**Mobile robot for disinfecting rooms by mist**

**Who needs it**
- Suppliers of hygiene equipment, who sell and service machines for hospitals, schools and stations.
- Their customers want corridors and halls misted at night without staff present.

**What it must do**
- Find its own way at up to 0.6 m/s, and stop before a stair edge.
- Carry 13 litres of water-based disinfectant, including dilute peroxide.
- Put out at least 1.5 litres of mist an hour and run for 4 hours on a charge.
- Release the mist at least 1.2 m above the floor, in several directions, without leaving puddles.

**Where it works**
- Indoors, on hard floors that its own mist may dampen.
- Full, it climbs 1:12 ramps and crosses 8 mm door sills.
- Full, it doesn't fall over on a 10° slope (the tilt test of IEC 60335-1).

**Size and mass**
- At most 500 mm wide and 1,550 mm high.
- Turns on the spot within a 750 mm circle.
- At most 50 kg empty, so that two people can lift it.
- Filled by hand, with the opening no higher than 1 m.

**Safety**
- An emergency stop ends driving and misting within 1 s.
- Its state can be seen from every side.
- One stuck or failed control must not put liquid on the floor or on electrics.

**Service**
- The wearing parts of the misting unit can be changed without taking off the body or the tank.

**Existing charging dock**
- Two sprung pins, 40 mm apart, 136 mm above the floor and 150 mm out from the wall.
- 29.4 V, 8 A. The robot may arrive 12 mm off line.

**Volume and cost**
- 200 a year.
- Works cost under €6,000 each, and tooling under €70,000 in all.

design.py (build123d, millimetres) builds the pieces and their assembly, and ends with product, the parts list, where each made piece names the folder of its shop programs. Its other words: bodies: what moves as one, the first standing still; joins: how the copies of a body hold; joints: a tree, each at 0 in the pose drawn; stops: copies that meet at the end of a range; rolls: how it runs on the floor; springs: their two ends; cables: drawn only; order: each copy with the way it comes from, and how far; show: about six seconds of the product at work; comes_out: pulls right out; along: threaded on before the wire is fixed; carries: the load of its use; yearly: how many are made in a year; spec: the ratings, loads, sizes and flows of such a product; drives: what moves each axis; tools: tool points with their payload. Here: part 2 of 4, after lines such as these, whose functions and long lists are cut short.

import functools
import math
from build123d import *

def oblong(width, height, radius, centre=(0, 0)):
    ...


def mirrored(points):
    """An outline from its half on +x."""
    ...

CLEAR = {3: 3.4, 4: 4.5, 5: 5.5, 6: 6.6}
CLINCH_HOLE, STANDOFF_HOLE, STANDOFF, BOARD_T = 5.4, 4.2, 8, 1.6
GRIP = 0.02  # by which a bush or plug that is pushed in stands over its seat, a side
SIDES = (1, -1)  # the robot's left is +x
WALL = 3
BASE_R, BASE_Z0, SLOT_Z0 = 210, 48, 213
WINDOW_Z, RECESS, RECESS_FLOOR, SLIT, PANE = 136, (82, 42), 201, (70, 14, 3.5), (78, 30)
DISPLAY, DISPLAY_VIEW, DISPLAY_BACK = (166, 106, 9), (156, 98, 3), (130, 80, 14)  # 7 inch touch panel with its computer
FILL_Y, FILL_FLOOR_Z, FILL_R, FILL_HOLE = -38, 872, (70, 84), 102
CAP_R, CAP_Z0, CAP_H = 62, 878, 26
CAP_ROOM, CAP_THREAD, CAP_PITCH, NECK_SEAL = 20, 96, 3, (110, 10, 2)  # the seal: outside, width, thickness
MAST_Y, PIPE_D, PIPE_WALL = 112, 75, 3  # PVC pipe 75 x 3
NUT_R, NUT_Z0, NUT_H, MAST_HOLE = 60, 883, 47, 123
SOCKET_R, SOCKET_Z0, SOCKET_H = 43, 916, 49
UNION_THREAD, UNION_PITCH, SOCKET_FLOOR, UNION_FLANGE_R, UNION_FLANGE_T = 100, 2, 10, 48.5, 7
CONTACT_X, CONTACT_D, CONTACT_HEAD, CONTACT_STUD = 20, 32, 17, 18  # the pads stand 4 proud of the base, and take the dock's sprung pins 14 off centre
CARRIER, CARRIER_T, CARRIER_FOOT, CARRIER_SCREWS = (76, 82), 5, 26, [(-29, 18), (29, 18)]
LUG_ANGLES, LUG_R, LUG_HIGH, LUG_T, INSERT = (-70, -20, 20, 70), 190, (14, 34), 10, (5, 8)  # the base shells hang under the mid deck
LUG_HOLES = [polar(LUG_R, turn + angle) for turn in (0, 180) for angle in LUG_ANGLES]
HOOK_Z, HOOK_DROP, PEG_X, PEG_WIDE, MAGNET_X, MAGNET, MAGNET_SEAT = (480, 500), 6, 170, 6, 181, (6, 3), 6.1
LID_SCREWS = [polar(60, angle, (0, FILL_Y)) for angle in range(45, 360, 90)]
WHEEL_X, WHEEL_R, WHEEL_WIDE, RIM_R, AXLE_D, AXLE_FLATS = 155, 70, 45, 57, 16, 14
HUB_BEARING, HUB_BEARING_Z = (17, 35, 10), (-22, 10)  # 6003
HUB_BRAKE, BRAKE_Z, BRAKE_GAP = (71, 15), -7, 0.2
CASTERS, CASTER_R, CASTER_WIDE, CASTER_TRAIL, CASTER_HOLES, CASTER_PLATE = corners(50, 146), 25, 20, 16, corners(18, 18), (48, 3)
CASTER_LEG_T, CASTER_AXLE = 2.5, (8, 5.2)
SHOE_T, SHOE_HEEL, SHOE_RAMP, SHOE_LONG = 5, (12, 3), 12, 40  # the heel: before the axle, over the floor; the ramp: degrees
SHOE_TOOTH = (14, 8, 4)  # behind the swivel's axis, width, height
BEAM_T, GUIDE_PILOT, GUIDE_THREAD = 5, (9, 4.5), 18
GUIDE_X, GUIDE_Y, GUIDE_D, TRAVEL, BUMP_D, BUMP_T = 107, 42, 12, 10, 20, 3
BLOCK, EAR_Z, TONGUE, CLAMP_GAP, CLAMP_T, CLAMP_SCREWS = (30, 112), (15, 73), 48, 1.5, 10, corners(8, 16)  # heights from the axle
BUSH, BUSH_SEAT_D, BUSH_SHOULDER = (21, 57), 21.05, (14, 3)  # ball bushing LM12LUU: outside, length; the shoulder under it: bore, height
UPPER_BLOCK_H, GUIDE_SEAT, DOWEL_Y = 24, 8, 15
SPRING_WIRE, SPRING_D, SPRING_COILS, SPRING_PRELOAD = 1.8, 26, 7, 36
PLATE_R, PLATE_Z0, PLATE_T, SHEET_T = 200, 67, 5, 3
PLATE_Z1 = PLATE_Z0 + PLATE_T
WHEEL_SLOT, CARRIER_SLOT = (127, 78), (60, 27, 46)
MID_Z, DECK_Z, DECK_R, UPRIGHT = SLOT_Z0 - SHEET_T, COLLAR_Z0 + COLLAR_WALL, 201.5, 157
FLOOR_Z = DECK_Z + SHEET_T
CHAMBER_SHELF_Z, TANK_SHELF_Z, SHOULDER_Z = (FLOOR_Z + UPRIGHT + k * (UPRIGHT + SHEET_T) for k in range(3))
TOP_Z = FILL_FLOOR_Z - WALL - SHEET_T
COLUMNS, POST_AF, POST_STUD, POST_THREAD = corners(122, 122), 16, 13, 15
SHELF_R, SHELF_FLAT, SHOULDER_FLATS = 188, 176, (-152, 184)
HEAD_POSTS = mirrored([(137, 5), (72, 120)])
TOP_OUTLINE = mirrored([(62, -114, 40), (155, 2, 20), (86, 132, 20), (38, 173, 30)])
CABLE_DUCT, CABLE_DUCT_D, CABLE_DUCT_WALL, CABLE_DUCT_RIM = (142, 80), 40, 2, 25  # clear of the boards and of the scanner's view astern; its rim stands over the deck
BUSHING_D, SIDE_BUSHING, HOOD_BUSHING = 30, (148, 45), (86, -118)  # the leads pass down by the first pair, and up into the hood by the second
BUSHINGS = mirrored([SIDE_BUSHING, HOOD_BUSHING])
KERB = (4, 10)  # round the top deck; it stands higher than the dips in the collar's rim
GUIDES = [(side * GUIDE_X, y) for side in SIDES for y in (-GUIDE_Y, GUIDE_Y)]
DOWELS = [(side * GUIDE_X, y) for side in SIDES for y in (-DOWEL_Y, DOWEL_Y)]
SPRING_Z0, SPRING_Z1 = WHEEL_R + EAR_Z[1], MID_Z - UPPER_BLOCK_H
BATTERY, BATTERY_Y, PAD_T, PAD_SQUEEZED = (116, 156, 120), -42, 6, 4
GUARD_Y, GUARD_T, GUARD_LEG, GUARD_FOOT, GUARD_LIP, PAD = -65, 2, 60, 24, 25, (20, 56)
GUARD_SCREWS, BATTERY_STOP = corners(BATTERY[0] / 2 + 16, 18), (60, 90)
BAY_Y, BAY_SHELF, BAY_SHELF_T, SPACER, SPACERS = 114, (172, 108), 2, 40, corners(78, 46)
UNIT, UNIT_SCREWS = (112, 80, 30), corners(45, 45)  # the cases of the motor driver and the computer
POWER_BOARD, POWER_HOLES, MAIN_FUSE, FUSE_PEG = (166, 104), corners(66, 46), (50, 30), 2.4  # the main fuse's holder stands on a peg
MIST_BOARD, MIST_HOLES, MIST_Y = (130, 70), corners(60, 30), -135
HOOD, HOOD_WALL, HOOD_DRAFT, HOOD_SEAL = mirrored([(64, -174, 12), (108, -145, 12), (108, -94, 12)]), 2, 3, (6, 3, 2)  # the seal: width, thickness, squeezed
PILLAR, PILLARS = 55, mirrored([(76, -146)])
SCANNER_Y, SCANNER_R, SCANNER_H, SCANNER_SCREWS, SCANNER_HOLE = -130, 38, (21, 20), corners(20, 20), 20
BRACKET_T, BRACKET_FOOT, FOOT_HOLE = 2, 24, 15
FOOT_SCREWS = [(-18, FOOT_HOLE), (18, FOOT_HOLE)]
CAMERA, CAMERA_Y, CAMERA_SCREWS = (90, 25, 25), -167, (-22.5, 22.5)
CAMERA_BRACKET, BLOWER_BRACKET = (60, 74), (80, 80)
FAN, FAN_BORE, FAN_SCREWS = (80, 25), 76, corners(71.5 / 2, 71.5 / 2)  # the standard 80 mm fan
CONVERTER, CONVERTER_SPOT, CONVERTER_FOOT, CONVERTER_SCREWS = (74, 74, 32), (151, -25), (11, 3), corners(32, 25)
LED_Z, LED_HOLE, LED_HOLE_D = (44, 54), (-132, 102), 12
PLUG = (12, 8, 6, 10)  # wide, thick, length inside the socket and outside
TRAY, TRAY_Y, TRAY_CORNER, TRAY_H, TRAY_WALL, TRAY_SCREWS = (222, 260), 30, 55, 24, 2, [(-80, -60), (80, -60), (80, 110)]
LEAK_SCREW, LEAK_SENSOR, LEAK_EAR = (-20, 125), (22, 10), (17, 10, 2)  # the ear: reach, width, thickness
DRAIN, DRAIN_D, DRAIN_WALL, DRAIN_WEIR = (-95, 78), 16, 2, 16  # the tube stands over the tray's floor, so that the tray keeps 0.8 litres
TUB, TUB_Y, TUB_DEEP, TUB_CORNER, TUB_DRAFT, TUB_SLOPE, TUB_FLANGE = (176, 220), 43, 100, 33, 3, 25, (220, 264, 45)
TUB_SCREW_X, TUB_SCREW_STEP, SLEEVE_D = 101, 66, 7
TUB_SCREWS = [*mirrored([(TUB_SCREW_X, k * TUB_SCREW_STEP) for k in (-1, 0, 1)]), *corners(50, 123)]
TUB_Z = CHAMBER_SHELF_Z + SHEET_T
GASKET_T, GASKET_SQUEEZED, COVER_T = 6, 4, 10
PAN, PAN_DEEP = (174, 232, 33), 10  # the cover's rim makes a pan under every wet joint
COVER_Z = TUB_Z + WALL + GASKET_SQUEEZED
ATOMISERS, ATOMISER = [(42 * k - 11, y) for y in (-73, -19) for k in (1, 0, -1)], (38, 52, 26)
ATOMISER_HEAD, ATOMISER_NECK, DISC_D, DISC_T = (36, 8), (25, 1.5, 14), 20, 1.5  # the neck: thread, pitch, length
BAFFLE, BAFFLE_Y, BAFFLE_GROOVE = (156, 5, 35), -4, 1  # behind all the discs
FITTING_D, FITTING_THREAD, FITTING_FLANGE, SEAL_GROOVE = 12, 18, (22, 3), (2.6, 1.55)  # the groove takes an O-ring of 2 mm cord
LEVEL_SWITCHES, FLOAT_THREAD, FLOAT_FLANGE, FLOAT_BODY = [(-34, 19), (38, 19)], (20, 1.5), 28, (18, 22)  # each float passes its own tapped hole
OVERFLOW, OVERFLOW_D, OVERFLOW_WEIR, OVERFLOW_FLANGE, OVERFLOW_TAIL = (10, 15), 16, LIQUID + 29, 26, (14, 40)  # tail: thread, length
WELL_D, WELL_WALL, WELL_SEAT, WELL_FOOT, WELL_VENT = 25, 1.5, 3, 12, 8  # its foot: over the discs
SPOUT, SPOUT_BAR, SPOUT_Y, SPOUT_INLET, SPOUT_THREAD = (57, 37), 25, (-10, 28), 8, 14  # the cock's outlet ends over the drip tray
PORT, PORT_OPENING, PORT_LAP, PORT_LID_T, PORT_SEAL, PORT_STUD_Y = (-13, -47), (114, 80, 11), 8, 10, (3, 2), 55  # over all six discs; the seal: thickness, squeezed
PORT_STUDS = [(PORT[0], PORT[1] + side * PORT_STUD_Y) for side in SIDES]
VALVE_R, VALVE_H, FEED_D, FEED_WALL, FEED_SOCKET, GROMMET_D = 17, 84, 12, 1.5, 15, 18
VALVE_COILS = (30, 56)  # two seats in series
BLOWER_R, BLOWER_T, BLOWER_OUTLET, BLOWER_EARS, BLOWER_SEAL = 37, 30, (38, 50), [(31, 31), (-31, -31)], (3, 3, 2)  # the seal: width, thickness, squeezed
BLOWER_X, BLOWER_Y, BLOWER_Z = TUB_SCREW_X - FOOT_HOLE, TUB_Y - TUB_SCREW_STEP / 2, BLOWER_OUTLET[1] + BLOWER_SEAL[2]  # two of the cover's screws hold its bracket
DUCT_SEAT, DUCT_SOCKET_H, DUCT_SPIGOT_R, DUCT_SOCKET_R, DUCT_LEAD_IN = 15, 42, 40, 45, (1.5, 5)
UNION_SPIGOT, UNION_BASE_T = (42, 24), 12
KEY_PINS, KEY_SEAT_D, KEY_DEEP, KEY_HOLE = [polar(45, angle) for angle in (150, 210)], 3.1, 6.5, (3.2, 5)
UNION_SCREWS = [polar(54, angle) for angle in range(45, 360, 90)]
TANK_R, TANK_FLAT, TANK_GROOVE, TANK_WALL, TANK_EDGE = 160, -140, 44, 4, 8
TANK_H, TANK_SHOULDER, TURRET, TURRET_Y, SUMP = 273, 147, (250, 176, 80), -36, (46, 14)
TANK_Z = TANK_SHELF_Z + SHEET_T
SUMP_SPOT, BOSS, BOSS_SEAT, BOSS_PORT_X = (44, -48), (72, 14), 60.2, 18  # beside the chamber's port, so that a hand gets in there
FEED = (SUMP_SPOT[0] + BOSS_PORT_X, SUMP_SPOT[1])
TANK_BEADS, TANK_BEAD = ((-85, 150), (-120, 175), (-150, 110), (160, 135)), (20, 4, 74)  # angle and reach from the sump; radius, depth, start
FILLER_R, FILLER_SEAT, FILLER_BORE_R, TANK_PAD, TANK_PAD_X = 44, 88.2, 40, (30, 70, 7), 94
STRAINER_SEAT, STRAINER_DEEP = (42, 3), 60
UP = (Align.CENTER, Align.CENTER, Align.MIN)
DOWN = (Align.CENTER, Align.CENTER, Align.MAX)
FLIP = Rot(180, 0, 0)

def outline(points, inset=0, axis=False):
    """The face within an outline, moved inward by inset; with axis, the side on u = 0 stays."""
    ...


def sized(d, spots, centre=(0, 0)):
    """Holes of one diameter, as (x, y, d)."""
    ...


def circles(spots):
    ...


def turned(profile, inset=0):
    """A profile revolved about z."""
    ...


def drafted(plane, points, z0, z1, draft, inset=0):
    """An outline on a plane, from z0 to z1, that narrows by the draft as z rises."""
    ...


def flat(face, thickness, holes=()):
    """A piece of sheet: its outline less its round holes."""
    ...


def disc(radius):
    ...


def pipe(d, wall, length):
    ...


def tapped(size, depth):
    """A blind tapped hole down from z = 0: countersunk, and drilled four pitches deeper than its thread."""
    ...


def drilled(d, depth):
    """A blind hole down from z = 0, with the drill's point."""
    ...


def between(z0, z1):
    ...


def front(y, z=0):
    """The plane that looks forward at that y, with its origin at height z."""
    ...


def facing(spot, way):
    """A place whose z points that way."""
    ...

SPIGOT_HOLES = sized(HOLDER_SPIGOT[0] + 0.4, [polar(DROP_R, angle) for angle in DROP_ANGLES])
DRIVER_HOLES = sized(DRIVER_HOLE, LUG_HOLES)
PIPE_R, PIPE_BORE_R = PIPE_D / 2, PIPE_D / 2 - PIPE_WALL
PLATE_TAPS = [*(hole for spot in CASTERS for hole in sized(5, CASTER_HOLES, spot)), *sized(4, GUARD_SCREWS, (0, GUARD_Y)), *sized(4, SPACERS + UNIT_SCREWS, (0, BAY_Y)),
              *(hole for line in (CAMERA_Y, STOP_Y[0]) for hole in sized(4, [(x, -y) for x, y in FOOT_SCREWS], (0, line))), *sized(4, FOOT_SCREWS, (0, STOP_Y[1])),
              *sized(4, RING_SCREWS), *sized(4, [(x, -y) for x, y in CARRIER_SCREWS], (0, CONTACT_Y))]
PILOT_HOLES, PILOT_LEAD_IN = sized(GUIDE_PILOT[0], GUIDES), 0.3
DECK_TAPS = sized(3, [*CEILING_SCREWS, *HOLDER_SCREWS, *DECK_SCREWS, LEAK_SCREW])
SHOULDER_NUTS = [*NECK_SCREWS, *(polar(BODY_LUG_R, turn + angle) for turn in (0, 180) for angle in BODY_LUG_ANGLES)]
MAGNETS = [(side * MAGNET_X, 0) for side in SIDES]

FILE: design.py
def make_bottom_plate():
    """The four holes that locate the guide rods are bored in one set-up."""
    (slot_x, slot_y), (notch_x, notch_y, cable_y) = WHEEL_SLOT, CARRIER_SLOT
    inner = GUIDE_X - BLOCK[0] / 2 - 2
    bay = [(notch_x, -notch_y, 6), (slot_x, -notch_y, 3), (slot_x, -slot_y, 8), (PLATE_R + 10, -slot_y), (PLATE_R + 10, slot_y), (slot_x, slot_y, 8),
           (slot_x, notch_y, 3), (inner, notch_y, 6), (inner, cable_y, 6), (notch_x, cable_y, 6)]
    with BuildSketch() as s:
        Circle(PLATE_R)
        add([outline(bay), outline([(-p[0], *p[1:]) for p in bay[::-1]])], mode=Mode.SUBTRACT)
    with BuildPart() as p:
        add(flat(s.sketch, PLATE_T, [*PLATE_TAPS, *PILOT_HOLES, *sized(CLEAR[6], COLUMNS), (*DRAIN, DRAIN_D + 1), (*LED_HOLE, LED_HOLE_D)]))
        with Locations([(x, y, PLATE_T) for x, y in GUIDES]):
            Cone(GUIDE_PILOT[0] / 2, GUIDE_PILOT[0] / 2 + PILOT_LEAD_IN, PILOT_LEAD_IN, align=DOWN, mode=Mode.SUBTRACT)
    return p.part


def make_mid_deck():
    return flat(disc(PLATE_R), SHEET_T, [*sized(CLEAR[6], COLUMNS), *sized(6.2, DOWELS), *sized(CLEAR[4], LUG_HOLES), (*CABLE_DUCT, BUSHING_D), (*DRAIN, DRAIN_D + 2)])


def make_top_deck():
    return flat(disc(DECK_R), SHEET_T, [*DECK_TAPS, *sized(CLEAR[6], COLUMNS), *sized(CLEAR[3], SCANNER_SCREWS, (0, SCANNER_Y)), (0, SCANNER_Y, SCANNER_HOLE),
                                        (*CABLE_DUCT, CABLE_DUCT_D + 0.6), (*DRAIN, DRAIN_D + 2), *SPIGOT_HOLES, *DRIVER_HOLES])


def make_deck_kerb():
    return pipe(2 * DECK_R, *KERB)


def shelf_outline(y0=-SHELF_FLAT, y1=SHELF_FLAT):
    """Flat at front and back: air and leads pass there."""
    with BuildSketch() as s:
        Circle(SHELF_R)
        with Locations((0, (y0 + y1) / 2)):
            Rectangle(3 * SHELF_R, y1 - y0, mode=Mode.INTERSECT)
    return s.sketch


def make_chamber_shelf():
    face = shelf_outline() - outline(oblong(*TUB, TUB_CORNER, (0, TUB_Y)), -3)
    return flat(face, SHEET_T, [*sized(CLEAR[6], COLUMNS), *sized(CLINCH_HOLE, TUB_SCREWS, (0, TUB_Y)), *sized(BUSHING_D, BUSHINGS),
                                *sized(STANDOFF_HOLE, MIST_HOLES, (0, MIST_Y)), *sized(CLINCH_HOLE, PILLARS)])


def make_tank_shelf():
    return flat(shelf_outline(), SHEET_T, [*sized(CLEAR[6], COLUMNS), (*SUMP_SPOT, 2 * SUMP[0] + 6), (0, MAST_Y, PIPE_D + 4)])


def make_shoulder_ring():
    pegs = [outline(oblong(PEG_WIDE + 0.6, LUG_T + 0.6, 0.3, (side * PEG_X, 0))) for side in SIDES]
    face = shelf_outline(*SHOULDER_FLATS) - [outline(oblong(*TURRET, (0, TURRET_Y)), -3), *pegs]
    return flat(face, SHEET_T, [*sized(CLEAR[6], COLUMNS + HEAD_POSTS), *sized(CLINCH_HOLE, SHOULDER_NUTS), *sized(MAGNET_SEAT, MAGNETS), (0, MAST_Y, PIPE_D + 4)])


def make_top_plate():
    """It carries the mast and the lid, and holds the tank down."""
    return flat(outline(TOP_OUTLINE), SHEET_T, [*sized(CLEAR[6], HEAD_POSTS), *sized(CLINCH_HOLE, LID_SCREWS), *sized(CLEAR[4], UNION_SCREWS, (0, MAST_Y)),
                                                (0, FILL_Y, FILL_HOLE), (0, MAST_Y, 2 * UNION_SPIGOT[0] + 0.4)])


POST_R = POST_AF / 2 / math.cos(math.pi / 6)
POST_LENGTHS = {"base": MID_Z - PLATE_Z1, "slot": DECK_Z - MID_Z - SHEET_T, "upright": UPRIGHT, "head": TOP_Z - SHOULDER_Z - SHEET_T}
STUD_PROFILE = [(0, -POST_STUD), (2.3, -POST_STUD), (3, 0.7 - POST_STUD), (3, -2), (2.3, -2), (2.3, 0), (0, 0)]


def post(length, stud):
    """Hexagon bar, tapped M6 at the top, with a stud or a second tapped hole below."""
    edge = POST_R + 0.5 - POST_AF / 2
    with BuildPart() as p:
        with BuildSketch():
            RegularPolygon(POST_R, 6)
        extrude(amount=length)
        add(turned([(0, 0), (POST_AF / 2 - 0.5, 0), (POST_R, edge), (POST_R + 1, length / 2), (POST_R, length - edge), (POST_AF / 2 - 0.5, length),
                    (0, length)]).rotate(Axis.Z, 30), mode=Mode.INTERSECT)
        add(tapped(6, POST_THREAD).moved(Pos(0, 0, length)), mode=Mode.SUBTRACT)
        if stud:
            add(turned(STUD_PROFILE))
        else:
            add(tapped(6, POST_THREAD).moved(FLIP), mode=Mode.SUBTRACT)
    return p.part


def make_base_post():
    return post(POST_LENGTHS["base"], False)


def make_slot_post():
    return post(POST_LENGTHS["slot"], True)


def make_upright():
    return post(POST_LENGTHS["upright"], True)


def make_head_post():
    return post(POST_LENGTHS["head"], False)


def make_cable_duct():
    return pipe(CABLE_DUCT_D, CABLE_DUCT_WALL, FLOOR_Z + CABLE_DUCT_RIM - SLOT_Z0)


def make_bay_shelf():
    """One piece for both shelves: the lower carries the computer, the upper the power board."""
    return flat(outline(oblong(*BAY_SHELF, 8)), BAY_SHELF_T, [*sized(CLEAR[4], SPACERS), *sized(CLINCH_HOLE, UNIT_SCREWS), *sized(STANDOFF_HOLE, POWER_HOLES)])


def bent(points, thickness):
    """The section of a strip whose right-hand face runs through the points, bent at an inner radius of one thickness."""
    spots = [Vector(*p) for p in points]
    ways = [(b - a).normalized() for a, b in zip(spots, spots[1:])]
    left = [Vector(-way.Y, way.X) * thickness for way in ways]
    turns = [a.cross(b).Z > 0 for a, b in zip(ways, ways[1:])]
    right = [(s.X, s.Y, thickness * (1 + turn)) for s, turn in zip(spots[1:-1], turns)]
    other = [((s + a + b).X, (s + a + b).Y, thickness * (2 - turn)) for s, a, b, turn in zip(spots[1:-1], left, left[1:], turns)]
    return outline([points[0], *right, points[-1], tuple(spots[-1] + left[-1])[:2], *other[::-1], tuple(spots[0] + left[0])[:2]])


GUARD_INSIDE = (BATTERY[0] / 2 + 0.5, BATTERY[2] + PAD_SQUEEZED)


def make_battery_guard():
    """One at each side of the pack, which slides out between them; the lip holds it down."""
    x, z = GUARD_INSIDE
    with BuildPart() as p:
        with BuildSketch(Plane.XZ):
            add(bent([(x - GUARD_LIP, z), (x, z), (x, 0), (x + GUARD_FOOT, 0)], GUARD_T))
        extrude(amount=GUARD_LEG / 2, both=True)
        with Locations(GUARD_SCREWS[1:3]):
            Cylinder(CLEAR[4] / 2, GUARD_T, align=UP, mode=Mode.SUBTRACT)
    return p.part


def make_battery_pad():
    return flat(outline(oblong(*PAD, 5)), PAD_T)


def angle_bracket(width, height, foot_holes, upright_holes, thickness=BRACKET_T, foot=BRACKET_FOOT):
    """The upright's outer face lies on y = 0, and the foot points to +y."""
    with BuildPart() as p:
        with BuildSketch(Plane.YZ):
            add(bent([(0, height), (0, 0), (foot, 0)], thickness))
        extrude(amount=width / 2, both=True)
        with BuildSketch():
            add(circles(foot_holes))
        extrude(amount=thickness, mode=Mode.SUBTRACT)
        if upright_holes:
            with BuildSketch(Plane.XZ):
                add(circles(upright_holes))
            extrude(amount=-thickness, mode=Mode.SUBTRACT)
    return p.part


CAMERA_BRACKET_HOLES = sized(CLEAR[4], FOOT_SCREWS), [(x, WINDOW_Z - PLATE_Z1, CLEAR[3]) for x in CAMERA_SCREWS]
BLOWER_BRACKET_HOLES = [(side * TUB_SCREW_STEP / 2, FOOT_HOLE, CLEAR[4]) for side in SIDES], sized(CLEAR[4], BLOWER_EARS, (0, BLOWER_Z - PAN_DEEP))
BATTERY_STOP_HOLES = sized(CLEAR[4], FOOT_SCREWS), []
CARRIER_HOLES = sized(CLEAR[4], CARRIER_SCREWS), [(side * CONTACT_X, WINDOW_Z - PLATE_Z1, CLEAR[5]) for side in SIDES]


def make_camera_bracket():
    return angle_bracket(*CAMERA_BRACKET, *CAMERA_BRACKET_HOLES)


def make_blower_bracket():
    return angle_bracket(*BLOWER_BRACKET, *BLOWER_BRACKET_HOLES)


def make_battery_stop():
    return angle_bracket(*BATTERY_STOP, *BATTERY_STOP_HOLES)


def make_contact_carrier():
    """It holds the charging contacts on the frame and insulates them; struck hard, it gives until the shell takes the blow."""
    return angle_bracket(*CARRIER, *CARRIER_HOLES, CARRIER_T, CARRIER_FOOT)


def make_power_board():
    return flat(outline(oblong(*POWER_BOARD, 3)), BOARD_T, sized(3.2, POWER_HOLES) + sized(FUSE_PEG, [MAIN_FUSE]))


def make_mist_board():
    return flat(outline(oblong(*MIST_BOARD, 3)), BOARD_T, sized(3.2, MIST_HOLES))


HOOD_H = PILLAR + HOOD_WALL - HOOD_SEAL[2]


def hood_form(inset):
    """It runs on past its rim at z = 0."""
    with BuildPart() as p:
        add(drafted(Plane.XY, HOOD, -10, HOOD_H - inset, HOOD_DRAFT, inset))
        fillet(p.faces().sort_by(Axis.Z)[-1].edges(), 5 - inset)
    return p.part


def make_board_hood():
    """It shuts the mist board in on the chamber shelf; all leads enter from below, so none can lead a drip to a socket."""
    with BuildPart() as p:
        add(hood_form(0))
        add(hood_form(HOOD_WALL), mode=Mode.SUBTRACT)
        add(between(0, HOOD_H), mode=Mode.INTERSECT)
        with Locations([(x, y, HOOD_H) for x, y in PILLARS]):
            Cylinder(CLEAR[4] / 2, HOOD_WALL, align=DOWN, mode=Mode.SUBTRACT)
    return p.part


def make_hood_seal():
    wide, thick, _ = HOOD_SEAL
    return flat(outline(HOOD, (HOOD_WALL - wide) / 2) - outline(HOOD, (HOOD_WALL + wide) / 2), thick)


# ---- Suspension
TONGUE_Z, AXLE_SLOT, CLAMP_THREAD, LEAD_IN = CLAMP_GAP - AXLE_FLATS / 2, AXLE_D + 0.1, 16, 0.5
BUSH_Z = EAR_Z[0] + BUSH_SHOULDER[1]
SLEEVE_Z = WHEEL_R + BUSH_Z + BUSH[1] + TRAVEL + BUMP_T
GUIDE_LENGTH, GUIDE_SEAT_D = SPRING_Z1 + GUIDE_SEAT - PLATE_Z1, GUIDE_D + 0.02
CLAMP_Z = WHEEL_R - AXLE_FLATS / 2 - CLAMP_T


def chamfered_bore(d, z0, z1):
    """A through bore with a lead-in at each end."""
    return turned([(0, z0), (d / 2 + LEAD_IN, z0), (d / 2, z0 + LEAD_IN), (d / 2, z1 - LEAD_IN), (d / 2 + LEAD_IN, z1), (0, z1)])


def blind_seat(d, depth):
    """A flat-floored seat down from z = 0, with a lead-in."""
    return turned([(0, -depth), (d / 2, -depth), (d / 2, -LEAD_IN), (d / 2 + LEAD_IN, 0), (0, 0)])


def make_wheel_carrier():
    """Its origin lies on the axle, whose flats are squeezed between the slot's floor and the clamp plate."""
    with BuildPart() as p:
        with BuildSketch(Plane.YZ):
            add(outline(mirrored([(AXLE_SLOT / 2, AXLE_FLATS / 2), (AXLE_SLOT / 2, TONGUE_Z), (TONGUE / 2, TONGUE_Z), (TONGUE / 2, EAR_Z[0]), (BLOCK[1] / 2, EAR_Z[0]),
                                  (BLOCK[1] / 2, EAR_Z[1])])))
        extrude(amount=BLOCK[0] / 2, both=True)
        with Locations((0, -GUIDE_Y, EAR_Z[1]), (0, GUIDE_Y, EAR_Z[1])):
            add(blind_seat(BUSH_SEAT_D, EAR_Z[1] - BUSH_Z), mode=Mode.SUBTRACT)
        with Locations((0, -GUIDE_Y), (0, GUIDE_Y)):
            add(chamfered_bore(BUSH_SHOULDER[0], *EAR_Z), mode=Mode.SUBTRACT)
        with Locations([Pos(x, y, TONGUE_Z) * FLIP for x, y in CLAMP_SCREWS]):
            add(tapped(6, CLAMP_THREAD), mode=Mode.SUBTRACT)
    return p.part


def make_axle_clamp():
    """Its four screws are tightened to 4 N m."""
    return flat(outline(oblong(BLOCK[0], TONGUE, 3)), CLAMP_T, sized(CLEAR[6], CLAMP_SCREWS))


BEAM_HOLES = [hole for side in SIDES for hole in sized(CLEAR[6], CLAMP_SCREWS, (side * GUIDE_X, 0))]


def make_axle_beam():
    """It lies under both clamps, whose screws are tightened with the carriers on their rods."""
    return flat(outline(oblong(2 * GUIDE_X + BLOCK[0], TONGUE, 3)), BEAM_T, BEAM_HOLES)


DOWEL_DEEP, DOWEL_SEAT_D, HEAD_ROOM = 13, 5.98, (11, 6.5)


def make_upper_block():
    """The springs' seat: it ties the two guide rods and is pinned to the deck."""
    with BuildPart() as p:
        Box(*BLOCK, UPPER_BLOCK_H, align=UP)
        with Locations((0, -GUIDE_Y, UPPER_BLOCK_H), (0, GUIDE_Y, UPPER_BLOCK_H)):
            CounterBoreHole(CLEAR[6] / 2, HEAD_ROOM[0] / 2, HEAD_ROOM[1])
        with Locations((0, -GUIDE_Y), (0, GUIDE_Y)):
            add(blind_seat(GUIDE_SEAT_D, GUIDE_SEAT).moved(FLIP), mode=Mode.SUBTRACT)
        with Locations((0, -DOWEL_Y), (0, DOWEL_Y)):
            add(chamfered_bore(DOWEL_SEAT_D, 0, UPPER_BLOCK_H), mode=Mode.SUBTRACT)
    return p.part


PILOT_R, PILOT_Z = GUIDE_PILOT[0] / 2 - 0.01, -GUIDE_PILOT[1]
GUIDE_PROFILE = [(0, PILOT_Z), (PILOT_R - PILOT_LEAD_IN, PILOT_Z), (PILOT_R, PILOT_Z + PILOT_LEAD_IN), (PILOT_R, 0), (GUIDE_D / 2, 0), (GUIDE_D / 2, GUIDE_LENGTH - LEAD_IN),
                 (GUIDE_D / 2 - LEAD_IN, GUIDE_LENGTH), (0, GUIDE_LENGTH)]


def make_guide_rod():
    """Linear shaft 12 h6, hardened and ground as sold. Its pilot stands in the bottom plate, and its soft core is tapped at both ends."""
    with BuildPart() as p:
        add(turned(GUIDE_PROFILE))
        with Locations(Pos(0, 0, PILOT_Z) * FLIP, Pos(0, 0, GUIDE_LENGTH)):
            add(tapped(6, GUIDE_THREAD), mode=Mode.SUBTRACT)
    return p.part


def make_bump_washer():
    return flat(disc(BUMP_D / 2), BUMP_T, [(0, 0, GUIDE_D + 0.1)])


def make_stop_sleeve():
    """It guides the spring, and backs the upper bump washer."""
    return flat(disc(BUMP_D / 2), SPRING_Z1 - SLEEVE_Z, [(0, 0, GUIDE_D + 0.5)])


def make_spring():
    return pipe(SPRING_D, SPRING_WIRE, SPRING_Z1 - SPRING_Z0)


CASTER_NECK, CASTER_CROWN_T = PLATE_Z0 - 9, 4
CASTER_LEG_X = CASTER_WIDE / 2 + 0.5
SHOE_X = CASTER_LEG_X + CASTER_LEG_T


def make_sill_shoe():
    """One on each leg of a caster's fork, drawn lying: x runs astern, y up. Its ramp lifts the caster over the first 7 of a 10 mm sill, and the wheel rolls up the
    rest. It hangs on the axle's screw and cannot turn there: its top bears under the fork's crown, and its tooth stands behind the crown's rim."""
    (ahead, low), (rim, wide, tall), top = SHOE_HEEL, SHOE_TOOTH, CASTER_NECK - CASTER_CROWN_T
    heel = CASTER_TRAIL - ahead
    nose, high = heel - SHOE_LONG, low + SHOE_LONG * math.tan(math.radians(SHOE_RAMP))
    return flat(outline([(nose, high, 1), (heel, low, 5), (CASTER_TRAIL + 12, CASTER_R - 8, 8), (rim + wide, top + tall, 2), (rim, top + tall, 0.5), (rim, top),
                         (-15, top, 2), (nose, high + 6, 3)]), SHOE_T, [(CASTER_TRAIL, CASTER_R, CLEAR[5])])


# ---- Wet side
def tray_form(inset):
    """It runs on past its rim."""
    with BuildPart() as p:
        add(drafted(Plane((0, TRAY_Y, TRAY_H)).rotated((180, 0, 0)), oblong(*TRAY, TRAY_CORNER), -10, TRAY_H - inset, 5, inset))
        fillet(p.faces().sort_by(Axis.Z)[0].edges(), 5 - inset)
    return p.part


TRAY_HOLES = [*sized(CLEAR[3], [*TRAY_SCREWS, LEAK_SCREW]), (*DRAIN, DRAIN_D)]


def make_drip_tray():
    with BuildPart() as p:
        add(tray_form(0))
        add(tray_form(TRAY_WALL), mode=Mode.SUBTRACT)
        add(between(0, TRAY_H), mode=Mode.INTERSECT)
        with BuildSketch():
            add(circles(TRAY_HOLES))
        extrude(amount=TRAY_WALL + 1, mode=Mode.SUBTRACT)
    return p.part


DRAIN_Z0, DRAIN_Z1 = PLATE_Z0 - 4, FLOOR_Z + TRAY_WALL + DRAIN_WEIR


def make_drain_tube():
    """The last resort: it runs only if both seats of the valve leak and the tray is full, and keeps that off the battery."""
    return pipe(DRAIN_D, DRAIN_WALL, DRAIN_Z1 - DRAIN_Z0)


def tub_form(inset):
    """The chamber with the sheet round it; z = 0 is the underside of its flange. Its rear wall slopes, and turns the fan's air down onto the atomisers."""
    with BuildPart() as p:
        for depth in (-10, TUB_DEEP - inset):
            side, rear = (inset / math.cos(math.radians(angle)) + depth * math.tan(math.radians(angle)) for angle in (TUB_DRAFT, TUB_SLOPE))
            with BuildSketch(Plane.XY.offset(-depth)):
                with Locations((0, (side - rear) / 2)):
                    RectangleRounded(TUB[0] - 2 * side, TUB[1] - side - rear, TUB_CORNER - side)
        loft(ruled=True)
        fillet(p.faces().sort_by(Axis.Z)[0].edges(), 10 - inset)
        with BuildSketch(Plane.XY.offset(inset)):
            Rectangle(TUB_FLANGE[0] + 40, TUB_FLANGE[1] + 40)
        extrude(amount=20 - inset)
        fillet(p.faces().filter_by(Plane.XY).sort_by(Axis.Z)[1].inner_wires()[0].edges(), 2 + inset)
    return p.part


SLEEVE_HOLES = sized(SLEEVE_D + 0.2, TUB_SCREWS)  # steel sleeves take the screws' force, and set the gasket's squeeze
TUB_FLOOR_HOLES = [*sized(ATOMISER_NECK[0] + 0.2, ATOMISERS), (*OVERFLOW, OVERFLOW_D + 0.2), (*SPOUT, SPOUT_INLET)]


def make_fog_chamber():
    with BuildPart() as p:
        add(tub_form(0))
        add(tub_form(WALL), mode=Mode.SUBTRACT)
        with BuildSketch():
            add(outline(oblong(*TUB_FLANGE)))
            add(circles(SLEEVE_HOLES), mode=Mode.SUBTRACT)
        extrude(amount=TUB_DEEP + 1, both=True, mode=Mode.INTERSECT)
        with BuildSketch(Plane.XY.offset(-TUB_DEEP)):
            add(circles(TUB_FLOOR_HOLES))
        extrude(amount=WALL + 1, mode=Mode.SUBTRACT)
    return p.part


SPOUT_BORE, SPOUT_DEEP = 10.2, SPOUT_Y[1] + SPOUT_INLET / 2


def make_drain_spout():
    """Welded under the chamber's floor at z = 0, so that it drains dry; the cock screws into its end, behind the grille."""
    with BuildPart() as p:
        with BuildSketch(front(SPOUT_Y[1], -SPOUT_BAR / 2)):
            Rectangle(SPOUT_BAR, SPOUT_BAR)
        extrude(amount=SPOUT_Y[1] - SPOUT_Y[0])
        with Locations(facing((0, SPOUT_Y[1], -SPOUT_BAR / 2), (0, 1, 0))):
            add(drilled(SPOUT_BORE, SPOUT_DEEP), mode=Mode.SUBTRACT)
            Cylinder(FITTING_D / 2, SPOUT_THREAD, align=DOWN, mode=Mode.SUBTRACT)
        add(drilled(SPOUT_INLET, SPOUT_BAR / 2), mode=Mode.SUBTRACT)
    return p.part


def make_chamber_gasket():
    return flat(outline(oblong(*TUB_FLANGE)) - outline(oblong(*TUB, TUB_CORNER), -3), GASKET_T, SLEEVE_HOLES)

GROMMET_HOLE, VENT_HOLE = (FEED[0], FEED[1] - TUB_Y, GROMMET_D), (*OVERFLOW, WELL_VENT)
SOCKET_HOLE, WELL_HOLE = (0, MAST_Y - TUB_Y, 2 * DUCT_SPIGOT_R + 0.3), (*OVERFLOW, WELL_D + 0.2)
AIR_INLET = (BLOWER_X - BLOWER_T / 2, BLOWER_Y - TUB_Y - BLOWER_R + BLOWER_OUTLET[0] / 2)  # beside the discs, clear of their fountains


def air_inlet():
    return oblong(BLOWER_T - 2 * BLOWER_SEAL[0], BLOWER_OUTLET[0] - 2 * BLOWER_SEAL[0], 2, AIR_INLET)


def make_blower_seal():
    """The rim of the blower's outlet stands on it."""
    return flat(outline(oblong(BLOWER_T, BLOWER_OUTLET[0], 1, AIR_INLET)) - outline(air_inlet()), BLOWER_SEAL[1])


BAFFLE_SLOT = (BAFFLE[0] + 4, BAFFLE[1] + 0.4, 2)


def make_chamber_cover():
    """What drips from the tank's fittings or seeps past the port's lid gathers in its pan, and runs by the well's vent down the overflow into the tray."""
    with BuildPart() as p:
        add(flat(outline(oblong(*TUB_FLANGE)), COVER_T + PAN_DEEP, SLEEVE_HOLES))
        with BuildSketch(Plane.XY.offset(COVER_T)):
            RectangleRounded(*PAN)
        extrude(amount=PAN_DEEP, mode=Mode.SUBTRACT)
        with BuildSketch():
            add([outline(air_inlet()), outline(oblong(*PORT_OPENING, PORT))])
            add(circles([GROMMET_HOLE, VENT_HOLE, SOCKET_HOLE, *sized(FLOAT_THREAD[0], LEVEL_SWITCHES), *sized(4, PORT_STUDS)]))
        extrude(amount=COVER_T, mode=Mode.SUBTRACT)
        with BuildSketch():
            add(circles([WELL_HOLE]))
        extrude(amount=WELL_SEAT, mode=Mode.SUBTRACT)
        with BuildSketch():
            with Locations((0, BAFFLE_Y + BAFFLE[1] / 2)):
                RectangleRounded(*BAFFLE_SLOT)
        extrude(amount=BAFFLE_GROOVE, mode=Mode.SUBTRACT)
    return p.part


def make_baffle():
    """It turns the air down onto the liquid, and catches the large drops; it is welded into the cover's groove."""
    wide, thick, deep = BAFFLE
    return flat(outline(mirrored([(wide / 2, -deep, 8), (wide / 2, BAFFLE_GROOVE)])), thick)


WELL_Z0 = TUB_Z - TUB_DEEP + WELL_FOOT


def make_stilling_well():
    """It hangs from the cover round the overflow. Its foot dips into the liquid, which keeps the fog in and the waves out; its head is vented, so it cannot siphon."""
    return pipe(WELL_D, WELL_WALL, COVER_Z + WELL_SEAT - WELL_Z0)


PORT_LID_HOLES = [(0, side * PORT_STUD_Y, CLEAR[4]) for side in SIDES]


def port_lid_outline():
    """With an ear for each stud."""
    with BuildSketch() as s:
        add(outline(oblong(*PORT_OPENING), -PORT_LAP))
        SlotCenterToCenter(2 * PORT_STUD_Y, 2 * PORT_LAP, rotation=90)
    return s.sketch


def make_port_lid():
    return flat(port_lid_outline(), PORT_LID_T, PORT_LID_HOLES)


def make_port_seal():
    return flat(port_lid_outline() - outline(oblong(*PORT_OPENING)), PORT_SEAL[0], PORT_LID_HOLES)


SEAL_Z, SEAL_WIDE, SEAL_DEEP = DUCT_SOCKET_H - 10, 4, 2.4  # for an O-ring 75 x 3
DUCT_SOCKET_PROFILE = [(PIPE_BORE_R, 0), (DUCT_SPIGOT_R - LEAD_IN, 0), (DUCT_SPIGOT_R, LEAD_IN), (DUCT_SPIGOT_R, COVER_T), (DUCT_SOCKET_R, COVER_T),
                       (DUCT_SOCKET_R, DUCT_SOCKET_H - 1), (DUCT_SOCKET_R - 1, DUCT_SOCKET_H),
                       (PIPE_R + 1.2, DUCT_SOCKET_H), (PIPE_R + 0.2, DUCT_SOCKET_H - 2), (PIPE_R + 0.2, SEAL_Z + SEAL_WIDE / 2),
                       (PIPE_R + SEAL_DEEP, SEAL_Z + SEAL_WIDE / 2),
                       (PIPE_R + SEAL_DEEP, SEAL_Z - SEAL_WIDE / 2), (PIPE_R + 0.2, SEAL_Z - SEAL_WIDE / 2), (PIPE_R + 0.2, DUCT_SEAT - 1), (PIPE_BORE_R, DUCT_SEAT - 1)]
UNION_Z = TOP_Z + SHEET_T
UNION_FACE = SOCKET_Z0 - UNION_Z
UNION_PROFILE = [(PIPE_R + 1.1, -UNION_SPIGOT[1]), (UNION_SPIGOT[0] - 1, -UNION_SPIGOT[1]), (UNION_SPIGOT[0], 1 - UNION_SPIGOT[1]), (UNION_SPIGOT[0], 0), (NUT_R, 0),
                 (NUT_R, UNION_BASE_T),
                 (UNION_THREAD / 2 - 1.5, UNION_BASE_T), (UNION_THREAD / 2 - 1.5, UNION_BASE_T + 4), (UNION_THREAD / 2, UNION_BASE_T + 4),
                 (UNION_THREAD / 2, UNION_FACE - 1.5), (UNION_THREAD / 2 - 1.5, UNION_FACE),
                 (PIPE_R + 3.2, UNION_FACE), (PIPE_R + 3.2, UNION_FACE - SEAL_DEEP), (PIPE_BORE_R, UNION_FACE - SEAL_DEEP), (PIPE_BORE_R, 0), (PIPE_R + 0.1, 0),
                 (PIPE_R + 0.1, 1 - UNION_SPIGOT[1])]


def make_duct_socket():
    return turned(DUCT_SOCKET_PROFILE)


DUCT_LENGTH = UNION_Z - COVER_Z - DUCT_SEAT
DUCT_PROFILE = [(PIPE_BORE_R, 0), (PIPE_R - DUCT_LEAD_IN[0], 0), (PIPE_R, DUCT_LEAD_IN[1]), (PIPE_R, DUCT_LENGTH), (PIPE_BORE_R, DUCT_LENGTH)]


def make_fog_duct():
    """Its tapered end slips through the socket's O-ring."""
    return turned(DUCT_PROFILE)


def make_union_base():
    with BuildPart() as p:
        add(turned(UNION_PROFILE))
        with Locations(UNION_SCREWS):
            Cylinder(2, UNION_BASE_T, align=UP, mode=Mode.SUBTRACT)
        with Locations([(x, y, UNION_FACE) for x, y in KEY_PINS]):
            add(turned([(0, -KEY_DEEP - 0.3 * KEY_SEAT_D), (KEY_SEAT_D / 2, -KEY_DEEP), (KEY_SEAT_D / 2, 0), (0, 0)]), mode=Mode.SUBTRACT)
    return p.part


@functools.cache
def tank_form(inset):
    """A drum, flat behind the screen and grooved for the fog duct, with a turret above and a sump that locates it below."""
    with BuildSketch() as plan:
        Circle(TANK_R - inset)
        with Locations((0, TANK_FLAT + inset)):
            Rectangle(3 * TANK_R, TANK_R, align=(Align.CENTER, Align.MAX), mode=Mode.SUBTRACT)
        with Locations((0, MAST_Y + TANK_R / 2)):
            SlotCenterToCenter(TANK_R, 2 * (TANK_GROOVE + inset), rotation=90, mode=Mode.SUBTRACT)
        fillet([v for v in plan.vertices() if abs(math.hypot(v.X, v.Y) - TANK_R + inset) < 0.01 and abs(v.Y) > 1], 16 - inset)
    with BuildPart() as p:
        with BuildSketch(Plane.XY.offset(inset)):
            add(plan.sketch)
        extrude(amount=TANK_SHOULDER - 2 * inset)
        fillet(p.edges().group_by(Axis.Z)[0] + p.edges().group_by(Axis.Z)[-1], TANK_EDGE - inset)
        with BuildSketch(Plane.XY.offset(TANK_SHOULDER - inset)):
            add(outline(oblong(*TURRET, (0, TURRET_Y)), inset))
        extrude(amount=TANK_H - TANK_SHOULDER)
        fillet(p.edges().group_by(Axis.Z)[-1], TANK_EDGE - inset)
        with BuildSketch(Plane.XY.offset(inset)):
            with Locations(SUMP_SPOT):
                Circle(SUMP[0] - inset)
        extrude(amount=-SUMP[1])
        fillet(p.edges().group_by(Axis.Z)[0], TANK_EDGE - inset)
        roots = [w.edges() for f in p.faces().filter_by(Plane.XY) for w in f.inner_wires()]
        fillet([e for root in roots for e in root], 2 + inset)
        radius, deep, start = TANK_BEAD
        for angle, reach in TANK_BEADS:  # they stiffen the floor, and let it drain to the sump
            with Locations(Pos(*SUMP_SPOT, deep - radius) * Rot(0, 0, angle) * Rot(90, 0, 0) * Rot(0, 0, -90)):
                add(turned([(0, start - radius - inset), (radius + inset, start - radius - inset, radius + inset),
                            (radius + inset, reach + radius + inset, radius + inset), (0, reach + radius + inset)]), mode=Mode.SUBTRACT)
    return p.part


def make_tank():
    with BuildPart() as p:
        add(tank_form(0))
        add(tank_form(TANK_WALL), mode=Mode.SUBTRACT)
        with Locations((0, FILL_Y, TANK_H)):
            Cylinder(FILLER_SEAT / 2, TANK_WALL + 1, align=DOWN, mode=Mode.SUBTRACT)
        with Locations((*SUMP_SPOT, -SUMP[1])):
            Cylinder(BOSS_SEAT / 2, TANK_WALL + 1, align=UP, mode=Mode.SUBTRACT)
    return p.part


BOSS_R, BOSS_PORTS = BOSS_SEAT / 2 - 0.1, [(side * BOSS_PORT_X, 0, FITTING_D) for side in SIDES]
BOSS_PROFILE = [(0, -BOSS[1]), (BOSS[0] / 2 - LEAD_IN, -BOSS[1]), (BOSS[0] / 2, LEAD_IN - BOSS[1]), (BOSS[0] / 2, 0), (BOSS_R, 0), (BOSS_R, TANK_WALL - LEAD_IN),
                (BOSS_R - LEAD_IN, TANK_WALL), (0, TANK_WALL)]


def make_sump_boss():
    """Welded into the sump at z = 0; the valve and the level switch screw in from outside, and seal on its turned face."""
    with BuildPart() as p:
        add(turned(BOSS_PROFILE))
        with BuildSketch(Plane.XY.offset(TANK_WALL)):
            add(circles(BOSS_PORTS))
        extrude(amount=-TANK_WALL - BOSS[1], mode=Mode.SUBTRACT)
    return p.part


BOSS_Z = TANK_Z - SUMP[1] - BOSS[1]
FEED_Z0 = COVER_Z - 10


def make_feed_pipe():
    return pipe(FEED_D, FEED_WALL, BOSS_Z - VALVE_H + FEED_SOCKET - FEED_Z0)


FILLER_H, FILLER_RELIEF = CAP_Z0 + CAP_ROOM - TANK_Z - TANK_H, 14
FILLER_PROFILE = [(FILLER_BORE_R, -TANK_WALL - 2), (FILLER_R - 1, -TANK_WALL - 2), (FILLER_R, -TANK_WALL - 1), (FILLER_R, 0), (FILL_HOLE / 2 - 1, 0),
                  (FILL_HOLE / 2 - 1, FILLER_RELIEF - 5), (CAP_THREAD / 2 - 2.2, FILLER_RELIEF - 5),
                  (CAP_THREAD / 2 - 2.2, FILLER_RELIEF), (CAP_THREAD / 2, FILLER_RELIEF), (CAP_THREAD / 2, FILLER_H - 2.2), (CAP_THREAD / 2 - 2.2, FILLER_H),
                  (STRAINER_SEAT[0], FILLER_H), (STRAINER_SEAT[0], FILLER_H - STRAINER_SEAT[1]), (FILLER_BORE_R, FILLER_H - STRAINER_SEAT[1])]


def make_filler_neck():
    return turned(FILLER_PROFILE)


def make_tank_pad():
    return flat(outline(oblong(*TANK_PAD[:2], 5)), TANK_PAD[2])


# ---- Standard parts
def cap_screw(size, length):
    """ISO 4762."""
    head, key = {3: (5.5, 2.5), 4: (7, 3), 6: (10, 5)}[size]
    with BuildPart() as p:
        add(turned([(0, -length), (0.4 * size, -length), (size / 2, 0.1 * size - length), (size / 2, 0), (head / 2, 0), (head / 2, 0.9 * size), (0.45 * head, size),
                    (0, size)]))
        with BuildSketch(Plane.XY.offset(size)):
            RegularPolygon(key / 2, 6, major_radius=False)
        extrude(amount=-0.55 * size, mode=Mode.SUBTRACT)
    return p.part


def button_screw(size, length):
    """ISO 7380."""
    head, high, key = 1.9 * size, 0.55 * size, {3: 2, 4: 2.5, 5: 3}[size]
    with BuildPart() as p:
        add(turned([(0, -length), (0.38 * size, -length), (size / 2, 0.12 * size - length), (size / 2, 0), (head / 2, 0), (head / 2, 0.15 * high),
                    (0.45 * head, 0.4 * high), (0.22 * head, high), (0, high)]))
        with BuildSketch(Plane.XY.offset(high)):
            RegularPolygon(key / 2, 6, major_radius=False)
        extrude(amount=-0.6 * high, mode=Mode.SUBTRACT)
    return p.part


def make_tapping_screw():
    return turned([(0, -9.5), (0.3, -9.5), (1.45, -7.2), (1.45, 0), (2.75, 0), (2.75, 1.4), (1.8, 2.4), (0, 2.4)])


def nut(size, flats, height):
    with BuildPart() as p:
        with BuildSketch():
            RegularPolygon(flats / 2, 6, major_radius=False)
            Circle(size / 2, mode=Mode.SUBTRACT)
        extrude(amount=height)
    return p.part


def lock_nut(size):
    """ISO 10511."""
    flats, hexagon, high = {4: (7, 3.2, 5), 5: (8, 4.7, 6.2)}[size]
    with BuildPart() as p:
        add(nut(size, flats, hexagon))
        add(turned([(size / 2, hexagon), (0.47 * flats, hexagon), (0.4 * flats, high), (size / 2, high)]))
    return p.part


def make_knurled_nut():
    """DIN 466 M4."""
    return turned([(2, 0), (4, 0), (4, 5.2), (8, 5.2), (8, 9.2), (2, 9.2)])


WASHER_T, CONTACT_NUT_H, TERMINAL_LONG, TERMINAL_BARREL = 0.8, 4.7, 19, 5.5
ROD_WASHER_T, CASTER_WASHER_T, TRAY_WASHER_T = 3, 1, 0.5


def make_washer():
    """ISO 7089 M4."""
    return flat(disc(4.5), WASHER_T, [(0, 0, 4.3)])


def make_rod_washer():
    """DIN 7349 M6, thick enough to bridge the pilot's hole."""
    return flat(disc(8.5), ROD_WASHER_T, [(0, 0, 6.4)])


def make_caster_washer():
    """ISO 7089 M5."""
    return flat(disc(5), CASTER_WASHER_T, [(0, 0, 5.3)])


def sleeve(length):
    return flat(disc(SLEEVE_D / 2), length, [(0, 0, 4.3)])


def make_insert():
    """Heat-set, M4."""
    return turned([(2, -INSERT[1]), (INSERT[0] / 2, -INSERT[1]), (INSERT[0] / 2, 0), (2, 0)])


def make_magnet():
    radius, high = MAGNET[0] / 2, MAGNET[1]
    return turned([(0, 0), (radius - 0.15, 0), (radius, 0.2), (radius, high - 0.2), (radius - 0.15, high), (0, high)])


def make_ring_terminal():
    with BuildPart() as p:
        with BuildSketch():
            Circle(4.75)
            Rectangle(4, TERMINAL_LONG / 2, align=(Align.CENTER, Align.MIN))
            Circle(2.65, mode=Mode.SUBTRACT)
        extrude(amount=WASHER_T)
        with BuildSketch(front(TERMINAL_LONG)):
            Circle(TERMINAL_BARREL / 2)
        extrude(amount=12)
    return p.part


def make_clinch_nut():
    return turned([(2, -0.9), (CLINCH_HOLE / 2, -0.9), (CLINCH_HOLE / 2, 0), (3.95, 0), (3.95, 2), (2, 2)])


def make_standoff():
    return pipe(STANDOFF_HOLE, (STANDOFF_HOLE - 3) / 2, STANDOFF)


def spacer(length):
    with BuildPart() as p:
        with BuildSketch():
            RegularPolygon(3.5, 6, major_radius=False)
        extrude(amount=length)
        Cylinder(2, 6, align=DOWN)
        with Locations((0, 0, length)):
            Cylinder(2, 10, align=DOWN, mode=Mode.SUBTRACT)
    return p.part


def dowel(d, length):
    return turned([(0, 0), (0.4 * d, 0), (d / 2, 0.1 * d), (d / 2, length - 0.1 * d), (0.4 * d, length), (0, length)])


def o_ring(bore, cord):
    with BuildPart() as p:
        Torus((bore + cord) / 2, cord / 2)
    return p.part


def make_guide_bush():
    (outside, length), bore = BUSH, GUIDE_D / 2 + 0.02
    return turned([(bore, 0), (outside / 2 - LEAD_IN, 0), (outside / 2, LEAD_IN), (outside / 2, length - LEAD_IN), (outside / 2 - LEAD_IN, length), (bore, length)])


def bushing(hole):
    return turned([(hole / 2 - 2, -6), (hole / 2 + GRIP, -6), (hole / 2 + GRIP, 0), (hole / 2 + 2, 0), (hole / 2 + 2, 2), (hole / 2 - 2, 2, 1.5)])


BOOT_H = 20


def make_scanner_boot():
    """Its flange lies on the top deck at z = 0; it covers the scanner's plug, and its tip grips the lead."""
    seat = SCANNER_HOLE / 2 + 0.2
    return turned([(8.7, 1 - SHEET_T), (seat, 1 - SHEET_T), (seat, 0), (14, 0), (14, 2), (seat, 2), (seat, 10), (3.5, BOOT_H), (2, BOOT_H), (2, BOOT_H - 1), (8.7, 9)])


@functools.cache
def plug(grip):
    """A keyed plug; z = 0 is the mouth of its socket."""
    wide, thick, inside, outside = PLUG
    with BuildPart() as p:
        with BuildSketch(Plane.XY.offset(-inside)):
            add(outline([(-wide / 2, -thick / 2), (wide / 2, -thick / 2), (wide / 2, thick / 2 - 2), (wide / 2 - 2, thick / 2), (-wide / 2, thick / 2)], -grip))
        extrude(amount=inside)
        Box(wide + 2, thick + 2 * grip, outside, align=UP)
    return p.part


def socketed(body, ports):
    with BuildPart() as p:
        add(body)
        with Locations(list(ports.values())):
            add(plug(0), mode=Mode.SUBTRACT)
    return p.part


def make_hub_stator():
    """Hollow axle with flats, and the wound stator of 27 teeth; z runs outward from the wheel's middle."""
    end, shoulder = GUIDE_X - BLOCK[0] / 2 - WHEEL_X, GUIDE_X + BLOCK[0] / 2 - WHEEL_X
    (bore, _, wide), (inner, outer) = HUB_BEARING, HUB_BEARING_Z
    with BuildPart() as p:
        add(turned([(4, end), (AXLE_D / 2, end), (AXLE_D / 2, shoulder), (11, shoulder), (11, inner), (bore / 2, inner), (bore / 2, inner + wide), (11, inner + wide),
                    (11, -10), (49.5, -10), (49.5, 8), (HUB_BRAKE[0] / 2 + 0.5, 8), (HUB_BRAKE[0] / 2 + 0.5, BRAKE_Z),
                    (11, BRAKE_Z), (11, outer), (bore / 2, outer), (bore / 2, outer + wide), (0, outer + wide), (0, -3), (4, -3)]))
        with BuildSketch(Plane.XY.offset(-10)):
            with PolarLocations(46, 27, 180 / 27):
                Rectangle(10, 2.5)
        extrude(amount=18, mode=Mode.SUBTRACT)
        with Locations([(0, side * (AXLE_FLATS / 2 + 2), end) for side in SIDES]):
            Box(AXLE_D, 4, BLOCK[0], align=UP, mode=Mode.SUBTRACT)
    return p.part


def make_hub_rotor():
    """The rim with its ring of magnets, closed by two covers that carry the bearings."""
    half, seat, (inner, outer), wide = WHEEL_WIDE / 2, HUB_BEARING[1] / 2, HUB_BEARING_Z, HUB_BEARING[2]
    return turned([(seat, -half), (22, -half), (26, 4 - half), (RIM_R - 6, 4 - half), (RIM_R - 4, 1 - half), (RIM_R, 1 - half), (RIM_R, half - 1), (RIM_R - 4, half - 1),
                   (RIM_R - 6, half - 4), (26, half - 4), (22, half), (0, half),
                   (0, outer + wide + 0.5), (seat - 2, outer + wide + 0.5), (seat - 2, outer + wide), (seat, outer + wide), (seat, outer), (22, outer), (22, 15),
                   (50, 15), (50, -15), (22, -15), (22, inner + wide + 1), (seat - 2, inner + wide + 1),
                   (seat - 2, inner + wide), (seat, inner + wide)])


def make_hub_brake():
    """Coil, springs and pressure plate, on the axle inside the stator; drawn lifted."""
    (outside, long), plate = HUB_BRAKE, BRAKE_Z + HUB_BRAKE[1] - 3
    return turned([(11, BRAKE_Z), (outside / 2, BRAKE_Z), (outside / 2, BRAKE_Z + long), (14, BRAKE_Z + long), (14, plate), (11, plate)])


def make_hub_brake_disc():
    """The lining, which turns with the rotor's outer cover."""
    low, high = BRAKE_Z + HUB_BRAKE[1] + BRAKE_GAP, HUB_BEARING_Z[1]
    return turned([(18, low), (HUB_BRAKE[0] / 2 - 0.5, low), (HUB_BRAKE[0] / 2 - 0.5, high), (18, high)])


def make_tyre():
    half = WHEEL_WIDE / 2
    grooves = [spot for z in (-8, 8) for spot in ((WHEEL_R, z - 1), (WHEEL_R - 2, z - 1), (WHEEL_R - 2, z + 1), (WHEEL_R, z + 1))]
    return turned([(RIM_R, -half), (WHEEL_R, -half, 9), *grooves, (WHEEL_R, half, 9), (RIM_R, half)])


def make_hub_bearing_inner():
    return pipe(22.8, 2.9, HUB_BEARING[2])


def make_hub_bearing_outer():
    return pipe(HUB_BEARING[1], 6.05, HUB_BEARING[2])


def make_caster_plate():
    """Top plate, ball race and king pin; z = 0 is the floor."""
    with BuildPart() as p:
        with BuildSketch(Plane.XY.offset(PLATE_Z0)):
            RectangleRounded(CASTER_PLATE[0], CASTER_PLATE[0], 5)
            add(circles(sized(CLEAR[5], CASTER_HOLES)), mode=Mode.SUBTRACT)
        extrude(amount=-CASTER_PLATE[1])
        add(turned([(0, CASTER_NECK - 6), (11, CASTER_NECK - 6), (11, CASTER_NECK - 4.1), (6, CASTER_NECK - 4.1), (6, CASTER_NECK), (19, CASTER_NECK, 2), (19, PLATE_Z0),
                    (0, PLATE_Z0)]))
    return p.part


def make_caster_fork():
    with BuildPart() as p:
        with BuildSketch(Plane.YZ):
            add(outline([(CASTER_TRAIL - 5, CASTER_R - 7, 5), (CASTER_TRAIL + 9, CASTER_R - 7, 6), (13, CASTER_NECK - 2), (-13, CASTER_NECK - 2)]))
        extrude(amount=SHOE_X, both=True)
        Box(2 * CASTER_LEG_X, 100, CASTER_NECK, align=UP, mode=Mode.SUBTRACT)
        with Locations((0, 0, CASTER_NECK - CASTER_CROWN_T)):
            Cylinder(19, CASTER_CROWN_T - 0.05, align=UP)
            Cylinder(6.05, CASTER_CROWN_T, align=UP, mode=Mode.SUBTRACT)
            Cylinder(11.2, 3, align=DOWN, mode=Mode.SUBTRACT)
        with Locations(Pos(0, CASTER_TRAIL, CASTER_R) * Rot(0, 90, 0)):
            Cylinder(CASTER_AXLE[0] / 2, 2 * SHOE_X)
            Cylinder(CASTER_AXLE[1] / 2, 2 * SHOE_X, mode=Mode.SUBTRACT)
    return p.part


def make_caster_wheel():
    half, bore = CASTER_WIDE / 2, CASTER_AXLE[0] / 2 + 0.05
    return turned([(bore, -half), (CASTER_R, -half, 5), (CASTER_R, half, 5), (bore, half)])


DRIVER_PORTS = {"left": facing((46, -UNIT[1] / 2, 17), (0, -1, 0)), "right": facing((-46, -UNIT[1] / 2, 17), (0, -1, 0)),
                "power": facing((UNIT[0] / 2, -22, 17), (1, 0, 0)), "can": facing((UNIT[0] / 2, 22, 17), (1, 0, 0))}
COMPUTER_PORTS = {"power": facing((UNIT[0] / 2, 0, 17), (1, 0, 0)), "can": facing((UNIT[0] / 2, 22, 17), (1, 0, 0)), "io": facing((-UNIT[0] / 2, 0, 17), (-1, 0, 0)),
                  "camera": facing((-30, -UNIT[1] / 2, 17), (0, -1, 0)), "scanner": facing((UNIT[0] / 2, -24, 17), (1, 0, 0))}
CAMERA_PORTS = {"usb": facing((-CAMERA[0] / 2, -CAMERA[1] / 2, 0), (-1, 0, 0))}
SCANNER_PORTS = {"usb": Pos(0, 0, 0)}
DISPLAY_PORTS = {name: facing((u, -DISPLAY_BACK[1] / 2, -9), (0, -1, 0)) for name, u in (("link", 0), ("sound", 30))}
ATOMISER_PORTS = {"power": facing((0, -ATOMISER[1] / 2, -14), (0, -1, 0))}
VALVE_PORTS = {"coils": facing((VALVE_R + 10, 0, sum(VALVE_COILS) / 2), (1, 0, 0))}
FLOAT_PORTS, TANK_SWITCH_PORTS = {"signal": Pos(0, 0, FITTING_FLANGE[1] + 8)}, {"signal": Pos(0, 0, 20)}


def make_battery():
    with BuildPart() as p:
        Box(*BATTERY, align=UP)
        fillet(p.edges(), 4)
    return p.part


def finned_case(ports):
    with BuildPart() as p:
        add(flat(outline(oblong(UNIT[0], UNIT[1] + 20, 4)), 2, sized(CLEAR[4], UNIT_SCREWS)))
        Box(*UNIT, align=UP)
        with Locations((0, 0, UNIT[2])):
            with GridLocations(8, 0, 12, 1):
                Box(4, UNIT[1], 4, align=DOWN, mode=Mode.SUBTRACT)
    return socketed(p.part, ports)


def make_motor_driver():
    return finned_case(DRIVER_PORTS)


def make_computer():
    return finned_case(COMPUTER_PORTS)


def make_converter():
    (wide, long, high), (ear, thick) = CONVERTER, CONVERTER_FOOT
    with BuildPart() as p:
        add(flat(outline(oblong(wide, long, 4)), thick, sized(CLEAR[3], CONVERTER_SCREWS)))
        Box(wide - 2 * ear, long, high, align=UP)
        with Locations((0, 0, high)):
            with GridLocations(7, 0, 7, 1):
                Box(4, long, 7, align=DOWN, mode=Mode.SUBTRACT)
    return p.part


MOTOR_POST, MOTOR_ROOM = [(0, 0), (9, 0), (9, 9), (12, 9), (12, 16), (0, 16)], [(0, 16.1), (12.5, 16.1), (12.5, 8.9), (9.05, 8.9)]  # of the fan and of the blower


def make_fan_frame():
    """It blows toward -z."""
    side, thick = FAN
    with BuildPart() as p:
        add(flat(outline(oblong(side, side, 4)), thick, [(0, 0, FAN_BORE), *sized(CLEAR[4], FAN_SCREWS)]))
        with BuildSketch():
            Circle(17)
            Rectangle(side, 3)
            Rectangle(3, side)
        extrude(amount=2)
        add(turned(MOTOR_POST))
    return p.part


def make_fan_rotor():
    with BuildPart() as p:
        add(turned([(9.05, 3), (17, 3), (17, FAN[1] - 2, 2), (0, FAN[1] - 2), *MOTOR_ROOM]))
        with Locations((0, 0, FAN[1] / 2)):
            with PolarLocations(25.5, 7):
                Box(21, 16, 1.2, rotation=(40, 0, 0))
    return p.part


def make_camera():
    """Its back lies on y = 0."""
    with BuildPart() as p:
        with BuildSketch(Plane.XZ):
            RectangleRounded(CAMERA[0], CAMERA[2], 6)
        extrude(amount=CAMERA[1])
        with BuildSketch(Plane.XZ):
            add(circles([(x, 0, 3) for x in CAMERA_SCREWS]))
        extrude(amount=5, mode=Mode.SUBTRACT)
        with BuildSketch(Plane.XZ.offset(CAMERA[1])):
            add(circles([(x, 0, 9) for x in (-25, 0, 25)]))
        extrude(amount=-1, mode=Mode.SUBTRACT)
    return socketed(p.part, CAMERA_PORTS)


def make_scanner_base():
    """It hangs from z = 0."""
    deep = SCANNER_H[0]
    with BuildPart() as p:
        add(turned([(0, -deep - 12), (12, -deep - 12), (12, -deep - 9), (8, -deep - 9), (8, -deep), (SCANNER_R, -deep, 2), (SCANNER_R, 0), (0, 0)]))
        with Locations(SCANNER_SCREWS):
            Cylinder(1.5, 7, align=DOWN, mode=Mode.SUBTRACT)
    return socketed(p.part, SCANNER_PORTS)


def make_scanner_head():
    top, low = -SCANNER_H[0] - 0.1, -sum(SCANNER_H)
    with BuildPart() as p:
        add(turned([(0, low), (SCANNER_R - 2, low, 5), (SCANNER_R - 2, top), (8.05, top), (8.05, top - 8.8), (12.5, top - 8.8), (12.5, top - 12.5), (0, top - 12.5)]))
        with BuildSketch(front(4 - SCANNER_R + 2, (top + low) / 2)):
            add(circles([(-9, 0, 10), (9, 0, 10)]))
        extrude(amount=10, mode=Mode.SUBTRACT)
    return p.part
